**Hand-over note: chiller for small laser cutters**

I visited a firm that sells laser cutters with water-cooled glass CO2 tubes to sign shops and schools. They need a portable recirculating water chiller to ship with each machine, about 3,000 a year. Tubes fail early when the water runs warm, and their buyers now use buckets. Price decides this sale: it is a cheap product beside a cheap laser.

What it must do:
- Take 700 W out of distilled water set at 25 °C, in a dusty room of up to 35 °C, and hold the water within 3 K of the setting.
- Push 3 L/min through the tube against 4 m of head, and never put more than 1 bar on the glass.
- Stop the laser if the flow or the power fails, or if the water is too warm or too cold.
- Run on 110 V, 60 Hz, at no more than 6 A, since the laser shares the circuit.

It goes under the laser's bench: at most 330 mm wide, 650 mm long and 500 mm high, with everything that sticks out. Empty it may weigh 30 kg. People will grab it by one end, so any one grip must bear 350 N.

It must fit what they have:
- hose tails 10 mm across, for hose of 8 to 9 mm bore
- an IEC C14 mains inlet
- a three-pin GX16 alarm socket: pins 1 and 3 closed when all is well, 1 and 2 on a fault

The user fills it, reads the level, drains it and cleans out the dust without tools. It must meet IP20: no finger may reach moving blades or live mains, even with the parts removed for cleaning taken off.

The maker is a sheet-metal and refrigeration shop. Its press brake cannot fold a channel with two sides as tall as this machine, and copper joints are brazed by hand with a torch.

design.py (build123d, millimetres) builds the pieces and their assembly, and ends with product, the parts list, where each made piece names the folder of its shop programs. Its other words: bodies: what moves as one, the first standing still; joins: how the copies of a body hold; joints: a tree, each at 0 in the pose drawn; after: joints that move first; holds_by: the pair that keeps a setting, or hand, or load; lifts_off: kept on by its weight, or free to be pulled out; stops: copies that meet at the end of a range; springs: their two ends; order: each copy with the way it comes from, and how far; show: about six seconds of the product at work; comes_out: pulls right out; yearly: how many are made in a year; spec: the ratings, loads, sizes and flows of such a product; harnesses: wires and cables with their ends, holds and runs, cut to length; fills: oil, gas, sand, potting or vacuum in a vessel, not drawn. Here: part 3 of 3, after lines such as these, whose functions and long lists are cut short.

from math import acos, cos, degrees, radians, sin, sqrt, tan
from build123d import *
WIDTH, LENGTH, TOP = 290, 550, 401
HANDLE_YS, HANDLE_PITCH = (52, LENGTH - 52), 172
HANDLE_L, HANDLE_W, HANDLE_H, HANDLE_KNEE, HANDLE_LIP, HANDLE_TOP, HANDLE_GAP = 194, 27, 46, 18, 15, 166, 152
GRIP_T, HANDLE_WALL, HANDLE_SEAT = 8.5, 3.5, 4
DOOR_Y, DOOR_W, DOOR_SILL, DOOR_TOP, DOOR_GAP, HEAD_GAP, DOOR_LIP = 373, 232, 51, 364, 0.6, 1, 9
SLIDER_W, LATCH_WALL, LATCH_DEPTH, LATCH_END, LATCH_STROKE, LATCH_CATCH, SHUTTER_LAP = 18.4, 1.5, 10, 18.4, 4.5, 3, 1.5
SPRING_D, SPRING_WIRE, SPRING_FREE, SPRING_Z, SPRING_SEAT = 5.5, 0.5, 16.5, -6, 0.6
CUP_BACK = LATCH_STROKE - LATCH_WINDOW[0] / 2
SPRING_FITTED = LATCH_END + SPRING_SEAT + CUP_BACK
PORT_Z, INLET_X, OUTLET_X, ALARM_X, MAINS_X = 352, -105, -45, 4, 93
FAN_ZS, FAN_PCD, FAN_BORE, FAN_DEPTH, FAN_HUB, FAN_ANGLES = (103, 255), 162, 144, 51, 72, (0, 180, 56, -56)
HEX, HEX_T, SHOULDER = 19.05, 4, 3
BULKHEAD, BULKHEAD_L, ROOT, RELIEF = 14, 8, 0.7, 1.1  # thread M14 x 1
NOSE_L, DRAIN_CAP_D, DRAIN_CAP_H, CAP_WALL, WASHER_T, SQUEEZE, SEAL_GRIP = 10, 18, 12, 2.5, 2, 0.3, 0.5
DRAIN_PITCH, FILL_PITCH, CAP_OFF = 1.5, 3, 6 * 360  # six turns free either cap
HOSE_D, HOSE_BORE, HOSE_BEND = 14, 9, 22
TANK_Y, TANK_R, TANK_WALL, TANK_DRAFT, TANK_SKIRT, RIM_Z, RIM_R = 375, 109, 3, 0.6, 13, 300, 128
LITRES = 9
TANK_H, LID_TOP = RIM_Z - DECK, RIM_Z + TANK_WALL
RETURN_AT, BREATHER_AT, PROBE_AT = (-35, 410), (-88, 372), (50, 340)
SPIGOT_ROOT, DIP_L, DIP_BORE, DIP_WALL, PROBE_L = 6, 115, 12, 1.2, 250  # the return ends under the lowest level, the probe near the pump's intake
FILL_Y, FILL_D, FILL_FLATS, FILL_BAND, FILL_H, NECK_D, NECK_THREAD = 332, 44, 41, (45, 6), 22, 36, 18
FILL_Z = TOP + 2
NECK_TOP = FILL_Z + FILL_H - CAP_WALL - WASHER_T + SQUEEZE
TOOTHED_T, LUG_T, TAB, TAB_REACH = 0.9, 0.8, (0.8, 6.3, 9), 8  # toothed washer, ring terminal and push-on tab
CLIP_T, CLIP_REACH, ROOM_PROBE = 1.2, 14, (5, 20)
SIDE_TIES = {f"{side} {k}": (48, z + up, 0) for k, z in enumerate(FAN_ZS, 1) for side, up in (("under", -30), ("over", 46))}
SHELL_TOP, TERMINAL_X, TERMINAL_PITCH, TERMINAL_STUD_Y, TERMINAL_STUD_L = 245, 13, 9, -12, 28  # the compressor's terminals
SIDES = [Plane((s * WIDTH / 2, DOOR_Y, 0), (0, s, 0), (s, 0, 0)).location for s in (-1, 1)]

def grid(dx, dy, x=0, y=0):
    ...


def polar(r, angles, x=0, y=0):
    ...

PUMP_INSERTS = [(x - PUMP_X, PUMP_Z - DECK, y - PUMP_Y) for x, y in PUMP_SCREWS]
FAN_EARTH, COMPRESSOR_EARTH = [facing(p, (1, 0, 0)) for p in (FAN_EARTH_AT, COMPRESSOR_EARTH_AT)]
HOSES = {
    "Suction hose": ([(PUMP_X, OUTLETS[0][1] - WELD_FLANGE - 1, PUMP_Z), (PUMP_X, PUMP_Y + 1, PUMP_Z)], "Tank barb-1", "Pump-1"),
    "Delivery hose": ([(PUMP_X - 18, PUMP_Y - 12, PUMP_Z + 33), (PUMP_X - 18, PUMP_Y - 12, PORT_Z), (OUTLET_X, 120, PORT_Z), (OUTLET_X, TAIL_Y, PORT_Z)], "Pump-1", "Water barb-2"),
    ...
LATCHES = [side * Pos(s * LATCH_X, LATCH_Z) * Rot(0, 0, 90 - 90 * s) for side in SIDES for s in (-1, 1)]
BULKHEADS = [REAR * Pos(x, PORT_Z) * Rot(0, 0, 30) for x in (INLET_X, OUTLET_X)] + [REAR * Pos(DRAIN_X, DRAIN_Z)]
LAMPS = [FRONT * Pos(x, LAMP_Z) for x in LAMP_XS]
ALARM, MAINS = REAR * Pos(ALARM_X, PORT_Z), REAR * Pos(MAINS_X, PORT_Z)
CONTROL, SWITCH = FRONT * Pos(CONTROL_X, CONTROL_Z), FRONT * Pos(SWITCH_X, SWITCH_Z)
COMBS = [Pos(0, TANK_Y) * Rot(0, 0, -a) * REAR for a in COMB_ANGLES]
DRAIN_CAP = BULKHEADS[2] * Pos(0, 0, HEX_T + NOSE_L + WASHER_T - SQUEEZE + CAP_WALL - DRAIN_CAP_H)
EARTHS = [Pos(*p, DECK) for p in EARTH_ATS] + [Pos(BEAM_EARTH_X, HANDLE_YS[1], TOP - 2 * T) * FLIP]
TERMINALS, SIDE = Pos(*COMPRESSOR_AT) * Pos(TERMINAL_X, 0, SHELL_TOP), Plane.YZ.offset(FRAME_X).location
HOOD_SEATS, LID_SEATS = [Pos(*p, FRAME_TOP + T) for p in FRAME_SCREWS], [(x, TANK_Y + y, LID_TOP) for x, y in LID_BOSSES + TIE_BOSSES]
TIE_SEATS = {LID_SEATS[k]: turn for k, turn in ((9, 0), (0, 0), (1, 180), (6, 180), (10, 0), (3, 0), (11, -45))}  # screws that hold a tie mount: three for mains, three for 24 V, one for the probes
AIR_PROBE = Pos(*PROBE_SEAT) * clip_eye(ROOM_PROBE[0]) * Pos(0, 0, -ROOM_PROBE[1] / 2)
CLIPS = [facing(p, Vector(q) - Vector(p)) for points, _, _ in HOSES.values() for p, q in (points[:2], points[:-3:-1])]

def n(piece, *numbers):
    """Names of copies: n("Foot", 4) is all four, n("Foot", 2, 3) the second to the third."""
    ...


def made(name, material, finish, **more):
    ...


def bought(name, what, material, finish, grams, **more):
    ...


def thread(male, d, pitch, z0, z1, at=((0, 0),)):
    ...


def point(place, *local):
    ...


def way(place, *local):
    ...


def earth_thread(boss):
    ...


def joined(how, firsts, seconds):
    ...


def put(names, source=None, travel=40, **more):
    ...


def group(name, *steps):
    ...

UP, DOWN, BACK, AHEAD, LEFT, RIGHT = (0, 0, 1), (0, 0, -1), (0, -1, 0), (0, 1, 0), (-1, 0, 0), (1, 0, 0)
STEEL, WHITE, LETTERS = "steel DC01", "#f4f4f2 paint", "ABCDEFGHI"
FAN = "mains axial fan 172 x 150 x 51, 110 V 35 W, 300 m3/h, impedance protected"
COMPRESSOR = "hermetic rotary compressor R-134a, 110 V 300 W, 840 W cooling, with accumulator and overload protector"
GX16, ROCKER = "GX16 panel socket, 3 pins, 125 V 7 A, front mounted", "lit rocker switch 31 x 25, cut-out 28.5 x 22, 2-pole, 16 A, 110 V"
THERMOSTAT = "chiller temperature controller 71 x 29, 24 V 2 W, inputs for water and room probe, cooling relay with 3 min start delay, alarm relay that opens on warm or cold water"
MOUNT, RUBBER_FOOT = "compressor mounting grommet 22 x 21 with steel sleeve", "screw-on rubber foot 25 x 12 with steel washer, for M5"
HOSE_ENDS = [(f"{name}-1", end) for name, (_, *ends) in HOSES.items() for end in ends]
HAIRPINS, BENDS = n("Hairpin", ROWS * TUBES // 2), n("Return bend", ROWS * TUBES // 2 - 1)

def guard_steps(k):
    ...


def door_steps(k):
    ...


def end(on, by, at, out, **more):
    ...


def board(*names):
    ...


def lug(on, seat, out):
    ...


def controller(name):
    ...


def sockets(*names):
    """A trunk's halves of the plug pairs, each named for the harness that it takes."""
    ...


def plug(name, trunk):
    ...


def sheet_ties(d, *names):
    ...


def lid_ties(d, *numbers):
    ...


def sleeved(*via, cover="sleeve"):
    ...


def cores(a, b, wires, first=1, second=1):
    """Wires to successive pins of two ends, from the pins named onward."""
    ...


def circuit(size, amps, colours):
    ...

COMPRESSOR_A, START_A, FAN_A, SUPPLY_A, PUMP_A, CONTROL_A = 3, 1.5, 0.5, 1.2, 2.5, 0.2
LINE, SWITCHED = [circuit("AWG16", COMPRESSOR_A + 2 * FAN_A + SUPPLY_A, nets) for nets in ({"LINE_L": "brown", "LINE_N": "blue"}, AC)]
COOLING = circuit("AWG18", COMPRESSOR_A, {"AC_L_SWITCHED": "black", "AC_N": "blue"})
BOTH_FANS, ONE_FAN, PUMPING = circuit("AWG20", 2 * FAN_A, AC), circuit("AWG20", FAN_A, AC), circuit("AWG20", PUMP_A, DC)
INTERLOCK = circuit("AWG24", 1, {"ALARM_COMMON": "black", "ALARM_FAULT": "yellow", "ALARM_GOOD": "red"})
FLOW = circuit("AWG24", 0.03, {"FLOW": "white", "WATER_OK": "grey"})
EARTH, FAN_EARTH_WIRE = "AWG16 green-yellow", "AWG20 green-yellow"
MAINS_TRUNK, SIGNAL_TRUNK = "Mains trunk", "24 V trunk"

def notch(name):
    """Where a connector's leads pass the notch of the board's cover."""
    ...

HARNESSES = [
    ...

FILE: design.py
    {"name": "Front mains", "after": "Supply screw-1",
     "ends": {**plug("Front mains", MAINS_TRUNK), **board("mains", "fans", "compressor"),
              "switch": end("Switch housing-1", "spade 6.3", point(SWITCH, 5, 0, -22), BACK, pins={str(k): point(SWITCH, x, -y, -22) for k, (x, y) in enumerate(grid(10, 11, 5), 1)})},
     "holds": sheet_ties(8, "plug", "loads", "feed", "side", "top"),
     "runs": [sleeved("plug", 46, "plug tie", 96, "loads tie", 97, "feed tie", 115, "side tie", 146, "top tie", 105, "switch"),
              ["loads tie", 85, notch("compressor"), "compressor"], ["loads tie", 105, notch("fans"), "fans"], ["feed tie", 90, notch("mains"), "mains"]],
     "wires": [*cores("plug", "switch", LINE), *cores("switch", "mains", SWITCHED, 3), *cores("fans", "plug", BOTH_FANS, 1, 3), *cores("compressor", "plug", COOLING, 1, 5)]},
    {"name": "Front link", "after": "Supply screw-1",
     "ends": {**plug("Front link", SIGNAL_TRUNK), **board("pump", "alarm", "flow")},
     "holds": sheet_ties(6, "link"),
     "runs": [*[[name, mm, notch(name), "link tie"] for name, mm in (("pump", 52), ("alarm", 65), ("flow", 70))], sleeved("link tie", 66, "plug", cover="grey sleeve")],
     "wires": [*cores("pump", "plug", PUMPING), *cores("alarm", "plug", INTERLOCK, 1, 3), *cores("flow", "plug", FLOW, 1, 6)]},
    {"name": "Controls", "after": "Supply screw-1",
     "ends": {**board("red", "green", "controller"), "terminals": controller("controls"),
              **{f"{c} lamp": end(f"{c.title()} lamp-1", "spade 2.8", point(p, 0, 0, -25), BACK, row=RIGHT, pitch=5) for c, p in zip(("red", "green"), LAMPS)}},
     "holds": sheet_ties(5, "controls"),
     "runs": [*[[name, 70, notch(name), "controls tie"] for name in ("red", "green", "controller")],
              ["controls tie", 65, "red lamp"], ["controls tie", 65, "green lamp"], sleeved("controls tie", 120, (66, 495, 313), "terminals", cover="grey sleeve")],
     "wires": [*[w for c in ("red", "green") for w in cores(c, f"{c} lamp", circuit("AWG22", 0.02, {c.upper(): c, "GND": "black"}))],
               *cores("controller", "terminals", circuit("AWG22", 0.1, {"WATER_OK": "grey", "+24V": "red", "COOL": "yellow", "GND": "black"}))]},
    {"name": "Probes", "after": "Panel screw-6",
     "ends": {"water probe": end("Water probe-1", "lead", (*PROBE_AT, LID_TOP + 12), UP), "room probe": end("Room probe-1", "lead", point(AIR_PROBE, 0, 0, ROOM_PROBE[1]), AHEAD),
              "water": controller("water"), "room": controller("room")},
     "holds": lid_ties(4, 7),
     "runs": [sleeved("water probe", 145, "lid 7", 75, "water", cover="bonded"), sleeved("room probe", 148, (-58, 456, 320), "lid 7", 65, "room", cover="bonded")],
     "wires": [w for name, c in (("water", "black"), ("room", "white")) for w in cores(f"{name} probe", name, circuit("AWG24", 0.001, {f"NTC_{name.upper()}": c, f"NTC_{name.upper()}_RETURN": c}))]},
    {"name": SIGNAL_TRUNK, "after": "Panel screw-6",
     "ends": sockets("Front link", "Pump", "Alarm", "Flow"),
     "holds": {**lid_ties(6, 4, 5, 6), **sheet_ties(4.5, "signals", "alarm"), "hose": {"tie": "Return hose-1", "at": (INLET_X + 7, 195, PORT_Z - 7), "along": AHEAD}},
     "runs": [sleeved("Front link", 45, "lid 6", 100, "lid 5", 96, "lid 4", 117, "hose", 95, "signals tie", 51, "alarm tie", cover="grey sleeve"), sleeved("lid 4", 125, "Pump", cover="grey sleeve"),
              ["alarm tie", 33, "Alarm"], ["signals tie", 32, "Flow"]],
     "wires": [*cores("Front link", "Pump", PUMPING), *cores("Front link", "Alarm", INTERLOCK, 3), *cores("Front link", "Flow", FLOW, 6)]},
    {"name": MAINS_TRUNK, "after": "Toothed washer-1",
     "ends": {**sockets("Front mains", "Capacitor", "Fan 1", "Fan 2"),
              "inlet": end("Mains inlet-1", "spade 4.8", point(MAINS, 0, -3, -28), AHEAD, row=LEFT, pitch=14), "inlet earth": end("Mains inlet-1", "spade 4.8", point(MAINS, 0, -7, -28), AHEAD),
              "compressor": end("Compressor terminals-1", "flag 6.3", point(TERMINALS, 0, 0, 8), AHEAD, pins={pin: point(TERMINALS, k * TERMINAL_PITCH, 0, 8) for k, pin in enumerate("CRS", -1)}),
              "main earth": lug("Earth stud-1", EARTHS[0], LEFT), "bonds": lug("Earth stud-3", EARTHS[2], LEFT),
              "cover": end("Earth tab-1", "spade 6.3", point(EARTHS[3], TAB_REACH, 0, 9), DOWN)},
     "holds": {**lid_ties(10, 1, 2, 3), **sheet_ties(8, "inlet", "arm"), **sheet_ties(7, *SIDE_TIES), "fork": {"at": (110, 500, 255), "along": UP}},
     "runs": [sleeved("inlet", 72, "inlet tie", 58, "arm tie", 146, "lid 1", 77, "lid 2", 73, "lid 3", 92, "fork", 62, "Front mains"), sleeved("fork", 62, "Capacitor"),
              sleeved("lid 1", 125, "compressor"), ["lid 3", 140, (108, 472, 335), (106, 462, 358), (114, 486, 356), "cover"], ["inlet earth", 78, (114, 46, 336), "over 2 tie"],
              sleeved("inlet tie", 116, (101, 68, 342), (117, 50, 328), "over 2 tie", 77, "under 2 tie", 77, "over 1 tie", 77, "under 1 tie"),
              ["over 2 tie", 44, "Fan 2"], ["over 1 tie", 44, "Fan 1"], ["under 1 tie", 76, "main earth"], ["under 1 tie", 70, "bonds"]],
     "wires": [*cores("inlet", "Front mains", LINE), *cores("Front mains", "Fan 1", ONE_FAN, 3), *cores("Front mains", "Fan 2", ONE_FAN, 3),
               ["AC_L_SWITCHED", "Front mains.5", "compressor.C", "AWG18 black", COMPRESSOR_A], ["AC_N", "Front mains.6", "compressor.R", "AWG18 blue", COMPRESSOR_A],
               ["AC_N", "compressor.R", "Capacitor.1", "AWG18 blue", START_A], ["START", "Capacitor.2", "compressor.S", "AWG18 white", START_A],
               ["PE", "inlet earth.1", "main earth.1", EARTH], ["PE", "bonds.1", "cover.1", EARTH], ["PE", "bonds.1", "Fan 1.3", FAN_EARTH_WIRE], ["PE", "bonds.1", "Fan 2.3", FAN_EARTH_WIRE]]},
]

product = {
    "name": "Portable recirculating water chiller",
    "yearly": 3000,
    "pieces": {
        **{k: v for name in ("Base", "Rear panel", "Front panel", "Electrics plate", "Cover", "Cover side", "Seam strip", "Handle beam", "Door stop", "Door", "Filter rail", "Filter bar") for k, v in made(name, STEEL, WHITE).items()},
        **made("End plate", "galvanised steel DX51D", "zinc steel"),
        **made("Condenser hood", "galvanised steel DX51D", "zinc steel"),
        **made("Handle", "PA6-GF30", "black plastic"),
        **made("Filter", "foam", "black foam"),  # open-cell; squeezed by a quarter under its rails
        **made("Latch body", "ABS", "#dcdcda plastic", flexible=True),
        **made("Latch slider", "acetal (POM)", "#b4b4b2 plastic"),
        **made("Latch spring", "stainless steel 304", "stainless steel"),
        **{k: v for name in ("Guard stay", *[f"Guard ring {c}" for c in LETTERS]) for k, v in made(name, "cold-heading steel C10C", "chrome").items()},
        **made("Gauge saddle", "PA6-GF30", "black plastic"),
        **made("Water barb", "brass C360", "brass", threads=thread(True, BULKHEAD, 1, 0, -BULKHEAD_L)),
        **made("Drain fitting", "PP", "white plastic", threads=thread(True, BULKHEAD, 1, 0, -BULKHEAD_L) + thread(True, BULKHEAD, DRAIN_PITCH, HEX_T, HEX_T + NOSE_L)),
        **made("Drain cap", "PP", "white plastic", threads=thread(False, BULKHEAD, DRAIN_PITCH, 0, DRAIN_CAP_H - CAP_WALL - WASHER_T + SQUEEZE)),
        **made("Drain seal", "rubber EPDM", "black rubber"),
        **made("Terminal sill", "rubber EPDM", "black rubber"),
        **made("Fill cap", "ABS", "chrome", threads=thread(False, NECK_D, FILL_PITCH, 0, NECK_TOP - FILL_Z)),
        **made("Fill seal", "rubber EPDM", "black rubber"),
        **made("Tank", "PP", "#d8d8d0 plastic"),
        **made("Tank lid", "PP", "grey plastic", threads=thread(True, NECK_D, FILL_PITCH, NECK_TOP - RIM_Z - NECK_THREAD, NECK_TOP - RIM_Z, [(0, FILL_Y - TANK_Y)])),
        **made("Tank jacket", "foam", "black foam"),  # closed-cell
        **{k: v for c in "ABC" for k, v in made(f"Coil comb {c}", "PP", "white plastic").items()},
        **made("Fin pack", "aluminium 3003-H14", "aluminium"),
        **made("Hairpin", "copper", "copper", set=True),
        **{k: v for name in ("Return bend", "Condenser elbow", "Discharge line", "Suction line", "Evaporator", "Capillary bush", "Charging tube") for k, v in made(name, "copper", "copper").items()},
        **made("Capillary", "copper", "copper", flexible=True),  # soft copper that bends by hand
        **made("Relay board", "FR4", "green plastic"),
        **made("Board cover", "ABS V0", "grey plastic"),
        **{name: {"bought": size, "finish": "zinc steel"} for name, size in {
            "Cover screw": "ISO7045 M4x8", "Panel screw": "ISO7045 M4x8", "Board cover screw": "ISO7045 M4x6",
            "Foot screw": "ISO7045 M5x10", "Handle screw": "ISO4762 M6x20", "Lock nut": "ISO7040 M6", "Fan screw": "ISO4762 M4x10",
            "Gauge screw": "ISO4762 M4x10", "Inlet screw": "ISO10642 M3x8", "Condenser screw": "ISO7045 M4x6", "Pump screw": "ISO7045 M4x6", "Supply screw": "ISO7045 M4x6",
            "Lid screw": "TAPPING 4.2x13", "Tank screw": "TAPPING 4.2x13", "Mount bolt": "ISO4017 M6x35", "Earth stud": "STUD M4x12", "Earth nut": "ISO10511 M4",
            "Earth screw": "ISO7045 M4x6", "Terminal nut": "ISO4032 M4",
            "Standoff": "STANDOFF M3x8", "Board screw": "ISO7045 M3x6", "Capacitor nut": "ISO4035 M8", "Lamp nut": "ISO4035 M10x1", "Handle washer": "ISO7089 M6", "Guard washer": "ISO7089 M4"}.items()},
        **bought("Foot", RUBBER_FOOT, "rubber", "black rubber", 5.5),
        **bought("Foot washer", RUBBER_FOOT, "zinc steel", "zinc steel", 0.8),
        **bought("Large washer", "large or penny washer ISO7093 M6, 18 x 1.6, zinc steel", "steel", "zinc steel", 2.8),
        **bought("Toothed washer", "toothed lock washer DIN 6797 M4", "spring steel", "zinc steel", 0.2),
        **bought("Tie mount", "nylon screw-on cable tie mount 19 x 12, for M4", "PA66", "white plastic", 0.5),
        **bought("Push mount", "nylon push-in cable tie mount for a 4.8 mm hole", "PA66", "white plastic", 0.4),
        **bought("Probe clip", "nylon P clip 5, 10 wide, for M4", "PA66", "white plastic", 0.5),
        **bought("Cable tie", "nylon cable tie 2.5 x 100, cut short", "PA66", "white plastic", 0.2, flexible=True),
        **bought("Earth tab", "push-on earth tab 6.3 x 0.8, angled, for M4", "brass, tinned", "tin", 0.9),
        **bought("Bulkhead nut", "thin panel nut M14x1, hexagon 17, 4 thick, brass", "brass", "nickel", 3.4, threads=thread(False, BULKHEAD, 1, 0, 4)),
        **bought("Alarm nut", "thin panel nut M16x1, hexagon 19, 2.5 thick, brass", "brass", "nickel", 2.4, threads=thread(False, 16, 1, 0, 2.5)),
        **bought("Fan frame", FAN, "die-cast aluminium", "black paint", 560, threads=thread(False, 4, 0.7, 0, 6, polar(FAN_PCD / 2, FAN_ANGLES)) + earth_thread(FAN_EARTH)),
        **bought("Fan hub plate", FAN, "aluminium", "aluminium", 10),
        **bought("Fan lead bush", FAN, "PA66", "black plastic", 0.4),
        **bought("Fan rotor", FAN, "steel hub with PBT blades", "black plastic", 280),
        **bought("Mains inlet", "IEC appliance inlet C14, 10 A, with 5 x 20 fuse T8A, screwed, 4.8 mm tabs", "PA6", "black plastic", 18),
        **bought("Alarm socket", GX16, "zinc alloy, nickel plated", "nickel", 9.6, threads=thread(True, 16, 1, 0, -9)),
        **bought("Alarm insert", GX16, "phenolic", "black plastic", 1.2),
        **bought("Alarm pins", GX16, "brass, silver plated", "nickel", 1.4),
        **bought("Controller", THERMOSTAT, "ABS V0", "black plastic", 110),
        **bought("Display", THERMOSTAT, "acrylic", "#280a0a plastic", 2),
        **bought("Switch housing", ROCKER, "PA66", "black plastic", 11),
        **bought("Switch rocker", ROCKER, "PC", "red plastic", 4),
        **bought("Red lamp", "LED indicator lamp 10 mm, 24 V 0.3 W, red", "PC", "red plastic", 4, threads=thread(True, 10, 1, 0, -10)),
        **bought("Green lamp", "LED indicator lamp 10 mm, 24 V 0.3 W, green", "PC", "green plastic", 4, threads=thread(True, 10, 1, 0, -10)),
        **bought("Compressor", COMPRESSOR, "steel, with copper stubs", "black paint", 6500,
                 threads=thread(True, 4, 0.7, SHELL_TOP, SHELL_TOP + TERMINAL_STUD_L, [(TERMINAL_X, TERMINAL_STUD_Y)]) + earth_thread(COMPRESSOR_EARTH)),
        **bought("Compressor terminals", COMPRESSOR, "glass", "black plastic", 3),
        **bought("Terminal cover", "terminal cover 40 x 23, supplied with the compressor", "PBT-GF30 V0", "black plastic", 8),
        **bought("Compressor mount", MOUNT, "rubber NR", "black rubber", 6),
        **bought("Mount sleeve", MOUNT, "steel", "zinc steel", 5),
        **bought("Drier", "spun copper filter drier 16 x 62, 1/4 inch to 2.5 mm capillary", "copper", "copper", 19),
        **bought("Suction sleeve", "slit foam pipe insulation 8 x 20, cut to length", "foam", "black foam", 14),
        **bought("Riser sleeve", "slit foam pipe insulation 9 x 20, cut to length", "foam", "black foam", 1.2),
        **bought("Pump", "brushless centrifugal water pump 24 V 60 W, 10 L/min, 8 m, 10 mm barbs, M4 brass inserts", "PPS", "black plastic", 480,
                 threads=[{"male": False, "d": 4, "pitch": 0.7, "from": [x, y, z], "to": [x, y - 6, z]} for x, y, z in PUMP_INSERTS]),
        **bought("Flow switch", "in-line reed flow switch 24 V, 1 L/min, 10 mm barbs", "PP", "black plastic", 35),
        **bought("Tank barb", "spin-weld hose barb 10 mm for plastic tanks", "PP", "white plastic", 1),
        **bought("Hose tee", "barbed hose tee 10 mm", "PP", "white plastic", 6),
        **{k: v for name, (points, *_) in HOSES.items() for k, v in bought(name, "translucent silicone hose 9 x 14, cut to length", "silicone", "#dfe6e6 plastic", round(0.105 * Polyline(*points).length), tube=HOSE_D).items()},
        **bought("Hose clip", "ear hose clamp 15.7 mm, closing to 13.2, stainless", "stainless steel 304", "stainless steel", 2, flexible=True),
        **bought("Lid seal", "O-ring 224 x 3, EPDM, 50 Shore A", "rubber EPDM", "black rubber", 6),
        **bought("Lead grommet", "rubber grommet 20 x 15 for 1.2 mm sheet", "rubber EPDM", "black rubber", 1.6),
        **bought("Edge strip", "self-adhesive rubber U edge strip for 2.4 mm sheet, cut to length", "rubber EPDM", "black rubber", 0.6),
        **bought("Riser grommet", "sealing grommet 14 x 9 for a 3 mm wall", "rubber EPDM", "black rubber", 1),
        **bought("Probe grommet", "sealing grommet 14 x 5.4 for a 3 mm wall", "rubber EPDM", "black rubber", 1),
        **bought("Filler grommet", "sealing grommet 40 x 35.4 for 1.2 mm sheet", "rubber EPDM", "black rubber", 3),
        **bought("Water probe", f"NTC temperature probe 10k, 6 x {PROBE_L}", "stainless steel 304", "stainless steel", 28),
        **bought("Room probe", "NTC temperature probe 10k, 5 x 20", "copper, nickel plated", "nickel", 2),
        **bought("Power supply", "potted class II power supply, 110 V to 24 V 100 W", "PC V0", "#303030 plastic", 380),
        **bought("Run capacitor", "motor run capacitor 25 uF 450 V, 40 x 94, with terminal cap and leads, M8 stud", "PP", "white plastic", 139, threads=thread(True, 8, 1.25, -10, 0)),
    },
    "bodies": {
        "frame": ["Base-1"],
        **{f"fan {k}": [f"Fan rotor-{k}"] for k in (1, 2)},
        **{f"door {k}": [f"Door-{k}", f"Filter-{k}", *[c for p in ("Filter rail", "Filter bar", "Latch body") for c in n(p, 2 * k - 1, 2 * k)]] for k in (1, 2)},
        **{f"latch {k}": [f"Latch slider-{k}"] for k in range(1, 5)},
        "rocker": ["Switch rocker-1"], "fill cap": ["Fill cap-1", "Fill seal-1"], "drain cap": ["Drain cap-1", "Drain seal-1"],
    },
    "joins": [
        ["Electrics plate-1", "Front panel-1", "weld"],  # spot welds, as are all in sheet
        *[[piece, half, "weld"] for piece in ("Seam strip-1", *n("Handle beam", 2)) for half in ("Cover-1", "Cover side-1")],
        *[[f"Filter bar-{k}", f"Filter rail-{j}", "weld"] for k in range(1, 5) for j in ((1, 2) if k < 3 else (3, 4))],
        *joined("weld", n("Door stop", 2), "Cover-1"), *joined("weld", n("Door stop", 3, 4), "Cover side-1"),
        *joined("weld", n("Filter rail", 2), "Door-1"), *joined("weld", n("Filter rail", 3, 4), "Door-2"),
        *[[f"Guard ring {c}-{(k + 1) // 2}", f"Guard stay-{k}", "weld"] for c in LETTERS for k in range(1, 5)],  # resistance welds at the crossings
        *joined("press", n("Earth stud", 3), "Base-1"), ["Earth stud-4", "Handle beam-2", "press"], *joined("press", n("Standoff", 4), "Electrics plate-1"),  # self-clinching
        *joined("snap", n("Latch body", 2), "Door-1"), *joined("snap", n("Latch body", 3, 4), "Door-2"),
        *joined("snap", ["Controller-1", "Switch housing-1"], "Front panel-1"),
        *[[tube, holder, "crimp"] for tube in HAIRPINS for holder in ("Fin pack-1", *n("End plate", 2))],  # expanded by a mandrel
        *joined("solder", BENDS, HAIRPINS[:-1]), *joined("solder", BENDS, HAIRPINS[1:]),  # all copper joints are brazed by torch
        *[[a, b, "solder"] for chain in ((HAIRPINS[-1], "Condenser elbow-2", "Drier-1", "Capillary-1", "Capillary bush-1", "Evaporator-1", "Suction line-1", "Compressor-1",
                                          "Discharge line-1", "Condenser elbow-1", HAIRPINS[0]), ("Compressor-1", "Charging tube-1")) for a, b in zip(chain, chain[1:])],
        *joined("snap", [*n("Riser grommet", 2), "Probe grommet-1"], "Tank lid-1"), *joined("snap", n("Lead grommet", 2), "End plate-2"),
        *joined("snap", n("Push mount", 7), "Electrics plate-1"), *joined("snap", n("Push mount", 8, 11), "Condenser hood-1"), *joined("snap", n("Push mount", 12, 15), "End plate-2"),
        ["Edge strip-1", "Condenser hood-1", "glue"],  # by its own lining
        ["Terminal sill-1", "Terminal cover-1", "press"],
        ["Filler grommet-1", "Cover-1", "snap"], ["Filler grommet-1", "Tank lid-1", "press"], ["Probe clip-1", "Room probe-1", "clamp"],
        *joined("snap", [f"Coil comb {c}-1" for c in "ABC"], "Evaporator-1"), ["Cable tie-1", "Capillary-1", "tie"],
        *joined("press", n("Riser grommet", 2), "Evaporator-1"), ["Water probe-1", "Probe grommet-1", "press"], *joined("snap", n("Compressor mount", 3), "Compressor-1"),
        *joined("weld", n("Tank barb", 2), "Tank-1"),  # spun in
        ["Tank jacket-1", "Tank-1", "press"],  # stretched round the tank, with its own seam glued shut
        ["Suction sleeve-1", "Suction line-1", "glue"], *joined("glue", n("Riser sleeve", 2), "Evaporator-1"),
        ["Fill seal-1", "Fill cap-1", "press"], ["Drain seal-1", "Drain cap-1", "press"],  # pushed in behind the thread
        ["Alarm insert-1", "Alarm socket-1", "crimp"], ["Alarm pins-1", "Alarm insert-1", "press"],  # the socket as it is sold
        *[[hose, end, "press"] for hose, end in HOSE_ENDS], *[[f"Hose clip-{k}", hose, "clamp"] for k, (hose, _) in enumerate(HOSE_ENDS, 1)],
    ],
    "joints": [
        *[{"name": f"fan {k}", "type": "hinge", "on": "frame", "moves": f"fan {k}", "at": [0, 0, z], "axis": AHEAD} for k, z in enumerate(FAN_ZS, 1)],
        *[{"name": f"door {k}", "type": "hinge", "on": "frame", "moves": f"door {k}", "at": point(side, 0, DOOR_SILL, 0), "axis": way(side, 1, 0, 0), "range": [0, 12],
           "after": {f"latch {j}": LATCH_STROKE for j in (2 * k - 1, 2 * k)}, "lifts_off": True, "holds_by": "hand"} for k, side in enumerate(SIDES, 1)],  # no pins: it tilts on the sill and is lifted out
        *[{"name": f"latch {k}", "type": "slide", "on": f"door {(k + 1) // 2}", "moves": f"latch {k}", "at": point(p, 0, 0, SPRING_Z), "axis": way(p, -1, 0, 0), "range": [0, LATCH_STROKE]} for k, p in enumerate(LATCHES, 1)],
        {"name": "switch", "type": "hinge", "on": "frame", "moves": "rocker", "at": point(SWITCH, 0, 0, 1.1), "axis": UP, "range": [0, 16]},
        {"name": "fill cap", "type": "screw", "on": "frame", "moves": "fill cap", "at": [0, FILL_Y, FILL_Z], "axis": UP, "pitch": FILL_PITCH, "range": [0, CAP_OFF], "comes_out": True},
        {"name": "drain cap", "type": "screw", "on": "frame", "moves": "drain cap", "at": point(DRAIN_CAP, 0, 0, 0), "axis": BACK, "pitch": DRAIN_PITCH, "range": [0, CAP_OFF], "comes_out": True},
    ],
    "stops": [{"joint": f"latch {k}", "at": at, "between": [f"Latch slider-{k}", f"Latch body-{k}"]} for k in range(1, 5) for at in (0, LATCH_STROKE)]
    + [{"joint": f"door {k}", "at": 0, "between": [f"Door-{k}", f"Door stop-{2 * k}"]} for k in (1, 2)],
    "springs": [{"copy": f"Latch spring-{k}", "from": [f"latch {k}", point(p, CUP_BACK, 0, SPRING_Z)], "to": [f"door {(k + 1) // 2}", point(p, CUP_BACK - SPRING_FITTED, 0, SPRING_Z)]} for k, p in enumerate(LATCHES, 1)],
    "harnesses": HARNESSES,
    "order": [
        put("Base-1"), put(n("Earth stud", 3), DOWN),
        *[put([f"Foot-{k}", f"Foot washer-{k}"], DOWN) for k in range(1, 5)], put(n("Foot screw", 4), DOWN),
        group("condenser", put("Fin pack-1"), put("End plate-1", LEFT), put("End plate-2", RIGHT), put(HAIRPINS, LEFT, 220), put(BENDS, RIGHT), put(n("Condenser elbow", 2), RIGHT),
              put("Drier-1", AHEAD), put(n("Lead grommet", 2), RIGHT)),
        put("@condenser", UP), put(n("Condenser screw", 4), DOWN), put("Condenser hood-1", UP), put(n("Condenser screw", 5, 8), UP),
        group("compressor", put(["Compressor-1", "Compressor terminals-1"]), put(n("Compressor mount", 3), DOWN), put(n("Mount sleeve", 3), DOWN)), put("@compressor", UP, 400),
        put(n("Large washer", 8, 10), DOWN), put(n("Mount bolt", 3), DOWN, 50), put(n("Large washer", 5, 7), UP, 400), put(n("Lock nut", 5, 7), UP, 400),
        put("Pump-1", path=[[-15, 0, 0], [0, 0, 400]]), put(n("Pump screw", 4), DOWN), put("Suction hose-1", AHEAD),  # screws of pump and fans, and the capacitor's nut, take thread locker
        group("lid", put("Evaporator-1"), *[put(f"Coil comb {c}-1", way(p, 1, 0, 0)) for c, p in zip("ABC", COMBS)], put("Capillary bush-1", UP), put("Tank lid-1", UP, 200),
              put([*n("Riser grommet", 2), "Probe grommet-1"], UP, 80), put("Water probe-1", UP, PROBE_L + 10)),
        group("tank", put("Tank-1"), put(n("Tank barb", 2), BACK), put("Tank jacket-1", in_place="wound"), put("Lid seal-1", UP), put("@lid", UP, 280),
              put([*n("Tie mount", len(TIE_SEATS)), "Probe clip-1"], UP), put("Room probe-1", AHEAD), put(n("Lid screw", len(LID_SEATS)), UP)),
        put("@tank", path=[[0, 22, 0], [0, 0, 400]]), put(n("Tank screw", 4), DOWN),
        put("Discharge line-1", UP, 320), put("Suction line-1", UP, 300),  # brazed with wet cloths round the risers, which spare lid and grommets
        put("Capillary-1", in_place="wound"), put("Cable tie-1", in_place="tied"),  # comes looped; its ends are bent into drier and bush
        put("Charging tube-1", UP),  # goes in open, and is pinched and brazed shut after evacuating and charging
        put(n("Riser sleeve", 2), in_place="opened"), put("Suction sleeve-1", in_place="opened"),
        put("Run capacitor-1", UP), put("Capacitor nut-1", DOWN), put("Edge strip-1", RIGHT, 10), put(n("Push mount", 8, 11), UP, 10), put(n("Push mount", 12, 15), RIGHT, 10),
        put("Toothed washer-2", UP), put("Toothed washer-13", RIGHT), put("Earth screw-3", RIGHT), put("Earth nut-2", UP),  # no wire goes in before the brazing is done
        group("rear", put("Rear panel-1"), put([*n("Water barb", 2), "Drain fitting-1"], BACK), put(n("Bulkhead nut", 3), AHEAD),
              put(["Alarm socket-1", "Alarm insert-1", "Alarm pins-1"], BACK), put("Alarm nut-1", AHEAD), put("Mains inlet-1", BACK), put(n("Inlet screw", 2), BACK),
              *[put([f"Fan frame-{k}", f"Fan hub plate-{k}", f"Fan rotor-{k}", f"Fan lead bush-{k}"], AHEAD, 60) for k in (1, 2)], *guard_steps(1), *guard_steps(2), put(n("Guard washer", 4), BACK), put(n("Fan screw", 8), BACK),
              *[put(piece, RIGHT) for k in (1, 2) for piece in (f"Toothed washer-{10 + k}", f"Earth screw-{k}")]),
        put("@rear", BACK, 70),  # the fans' plugs are passed out through their grommets while the panel stands off
        put(n("Toothed washer", 5, 7), DOWN), put(n("Panel screw", 3), DOWN),  # toothed washers bite through the powder and earth the panels
        put(["Inlet hose-1", "Drain hose-1"], AHEAD), put(["Flow switch-1", "Hose tee-1"], AHEAD, 25),
        put(["Delivery hose-1", "Return hose-1", "Low hose-1", "Sight hose-1"], in_place="threaded"),
        put(n("Hose clip", len(CLIPS)), in_place="opened"),  # closed rings, slid over the hoses first and pinched now
        put(n("Gauge saddle", 2), AHEAD, 20), put(n("Gauge screw", 4), BACK),
        group("front", put("Electrics plate-1"), put(n("Standoff", 4), AHEAD), put("Front panel-1", AHEAD),  # welded, then coated
              put(["Controller-1", "Display-1"], AHEAD, 70), put(["Switch housing-1", "Switch rocker-1"], AHEAD), put(["Red lamp-1", "Green lamp-1"], AHEAD), put(n("Lamp nut", 2), BACK),
              put(n("Push mount", 7), BACK), put("Relay board-1", BACK), put(n("Board screw", 4), BACK), put("Power supply-1", BACK), put(n("Supply screw", 2), BACK),
              put("Board cover-1", BACK), put(n("Board cover screw", 2), BACK)),  # the panel is wired on the bench before the board is covered
        put("@front", AHEAD, 80), put(n("Toothed washer", 8, 10), DOWN), put(n("Panel screw", 4, 6), DOWN),
        put("Terminal sill-1", UP),  # before the leads that pass over it
        put(["Toothed washer-1", "Toothed washer-3"], UP), put(["Earth nut-1", "Earth nut-3"], UP), put("Terminal cover-1", UP), put("Terminal nut-1", UP),

        group("beam", put("Handle beam-2"), put("Earth stud-4", UP)),
        group("cover", put("Cover-1"), put(["Seam strip-1", "Handle beam-1"], DOWN), put("@beam", DOWN), put("Cover side-1", RIGHT),
              put(n("Door stop", 2), RIGHT), put(n("Door stop", 3, 4), LEFT),  # welded, then coated
              *[put(piece, DOWN) for piece in ("Toothed washer-4", "Earth tab-1", "Earth nut-4")], put(n("Handle", 2), UP), put(n("Handle washer", 4), UP, 60), put(n("Handle screw", 4), UP, 70),
              put(n("Large washer", 4), DOWN), put(n("Lock nut", 4), DOWN), *door_steps(1), *door_steps(2)),
        put("@cover", UP, 420),  # its earth lead is pushed on the tab through the right window, with the door lifted out
        put("Filler grommet-1", UP),
        put(n("Cover screw", 8), LEFT), put(n("Cover screw", 9, 16), RIGHT), put(n("Cover screw", 17, 18), UP),
        group("fill cap", put("Fill cap-1"), put("Fill seal-1", DOWN)), put("@fill cap", UP),
        group("drain cap", put("Drain cap-1"), put("Drain seal-1", AHEAD)), put("@drain cap", BACK),
    ],
    "show": [
        {"move": {"fill cap": CAP_OFF}, "seconds": 0.8}, {"move": {"fill cap": 0}, "seconds": 0.6},
        {"move": {f"latch {k}": LATCH_STROKE for k in range(1, 5)}, "seconds": 0.4}, {"move": {"door 1": 12, "door 2": 12}, "seconds": 0.5}, {"move": {"door 1": 0, "door 2": 0}, "seconds": 0.5},
        {"move": {f"latch {k}": 0 for k in range(1, 5)}, "seconds": 0.3}, {"move": {"switch": 16}, "seconds": 0.3}, {"light": True, "seconds": 0.3},
        {"move": {"fan 1": 1800, "fan 2": 1800}, "seconds": 2.5, "steady": True},
    ],
    "fills": [{"in": "Tank-1", "of": "water", "litres": LITRES}],  # the copper circuit also holds its charge of R-134a
    "spec": {
        "size": [296, 586, TOP + HANDLE_H], "grams": 26000 + 1000 * LITRES, "volts": 110, "watts": 450, "ip": 20, "bar": 0.8, "range_c": [15, 30],  # the mass is that of the filled chiller
        "wetted": ["Tank-1", *n("Tank barb", 2), "Tank lid-1", "Evaporator-1", "Water barb-1", "Water barb-2", "Drain fitting-1", "Drain cap-1", "Drain seal-1", "Fill seal-1",
                   "Pump-1", "Flow switch-1", "Hose tee-1", "Water probe-1", *[f"Coil comb {c}-1" for c in "ABC"], *[f"{name}-1" for name in HOSES]],
        "meets": ["distilled water", "R-134a"],
        "mates": [["Water barb-1", "hose barb 10", point(BULKHEADS[0], 0, 0, HEX_T), BACK], ["Water barb-2", "hose barb 10", point(BULKHEADS[1], 0, 0, HEX_T), BACK],
                  ["Mains inlet-1", "IEC C14"], ["Alarm socket-1", "GX16-3"]],
        "loads": [{"on": f"Handle-{k}", "newtons": 350, "way": UP, "at": [0, y, TOP + HANDLE_H - GRIP_T]} for k, y in enumerate(HANDLE_YS, 1)]
        + [{"in": "Evaporator-1", "bar": 25}, {"in": "Discharge line-1", "bar": 25}, {"in": "Tank-1", "bar": 0.05}],  # the pump's 0.8 bar are spent before the water is back in the tank
        "flows": [{"of": "water", "bar": 0.8, "in": point(BULKHEADS[0], 0, 0, 24), "out": point(BULKHEADS[1], 0, 0, 24), "bore": 6},
                  {"of": "water", "bar": 0.03, "in": [0, TANK_Y, 60], "out": point(BULKHEADS[2], 0, 0, HEX_T + NOSE_L + 20), "open": {"drain cap": CAP_OFF}, "shut": {"drain cap": 0}}],  # the drain ends beyond its cap
    },
}
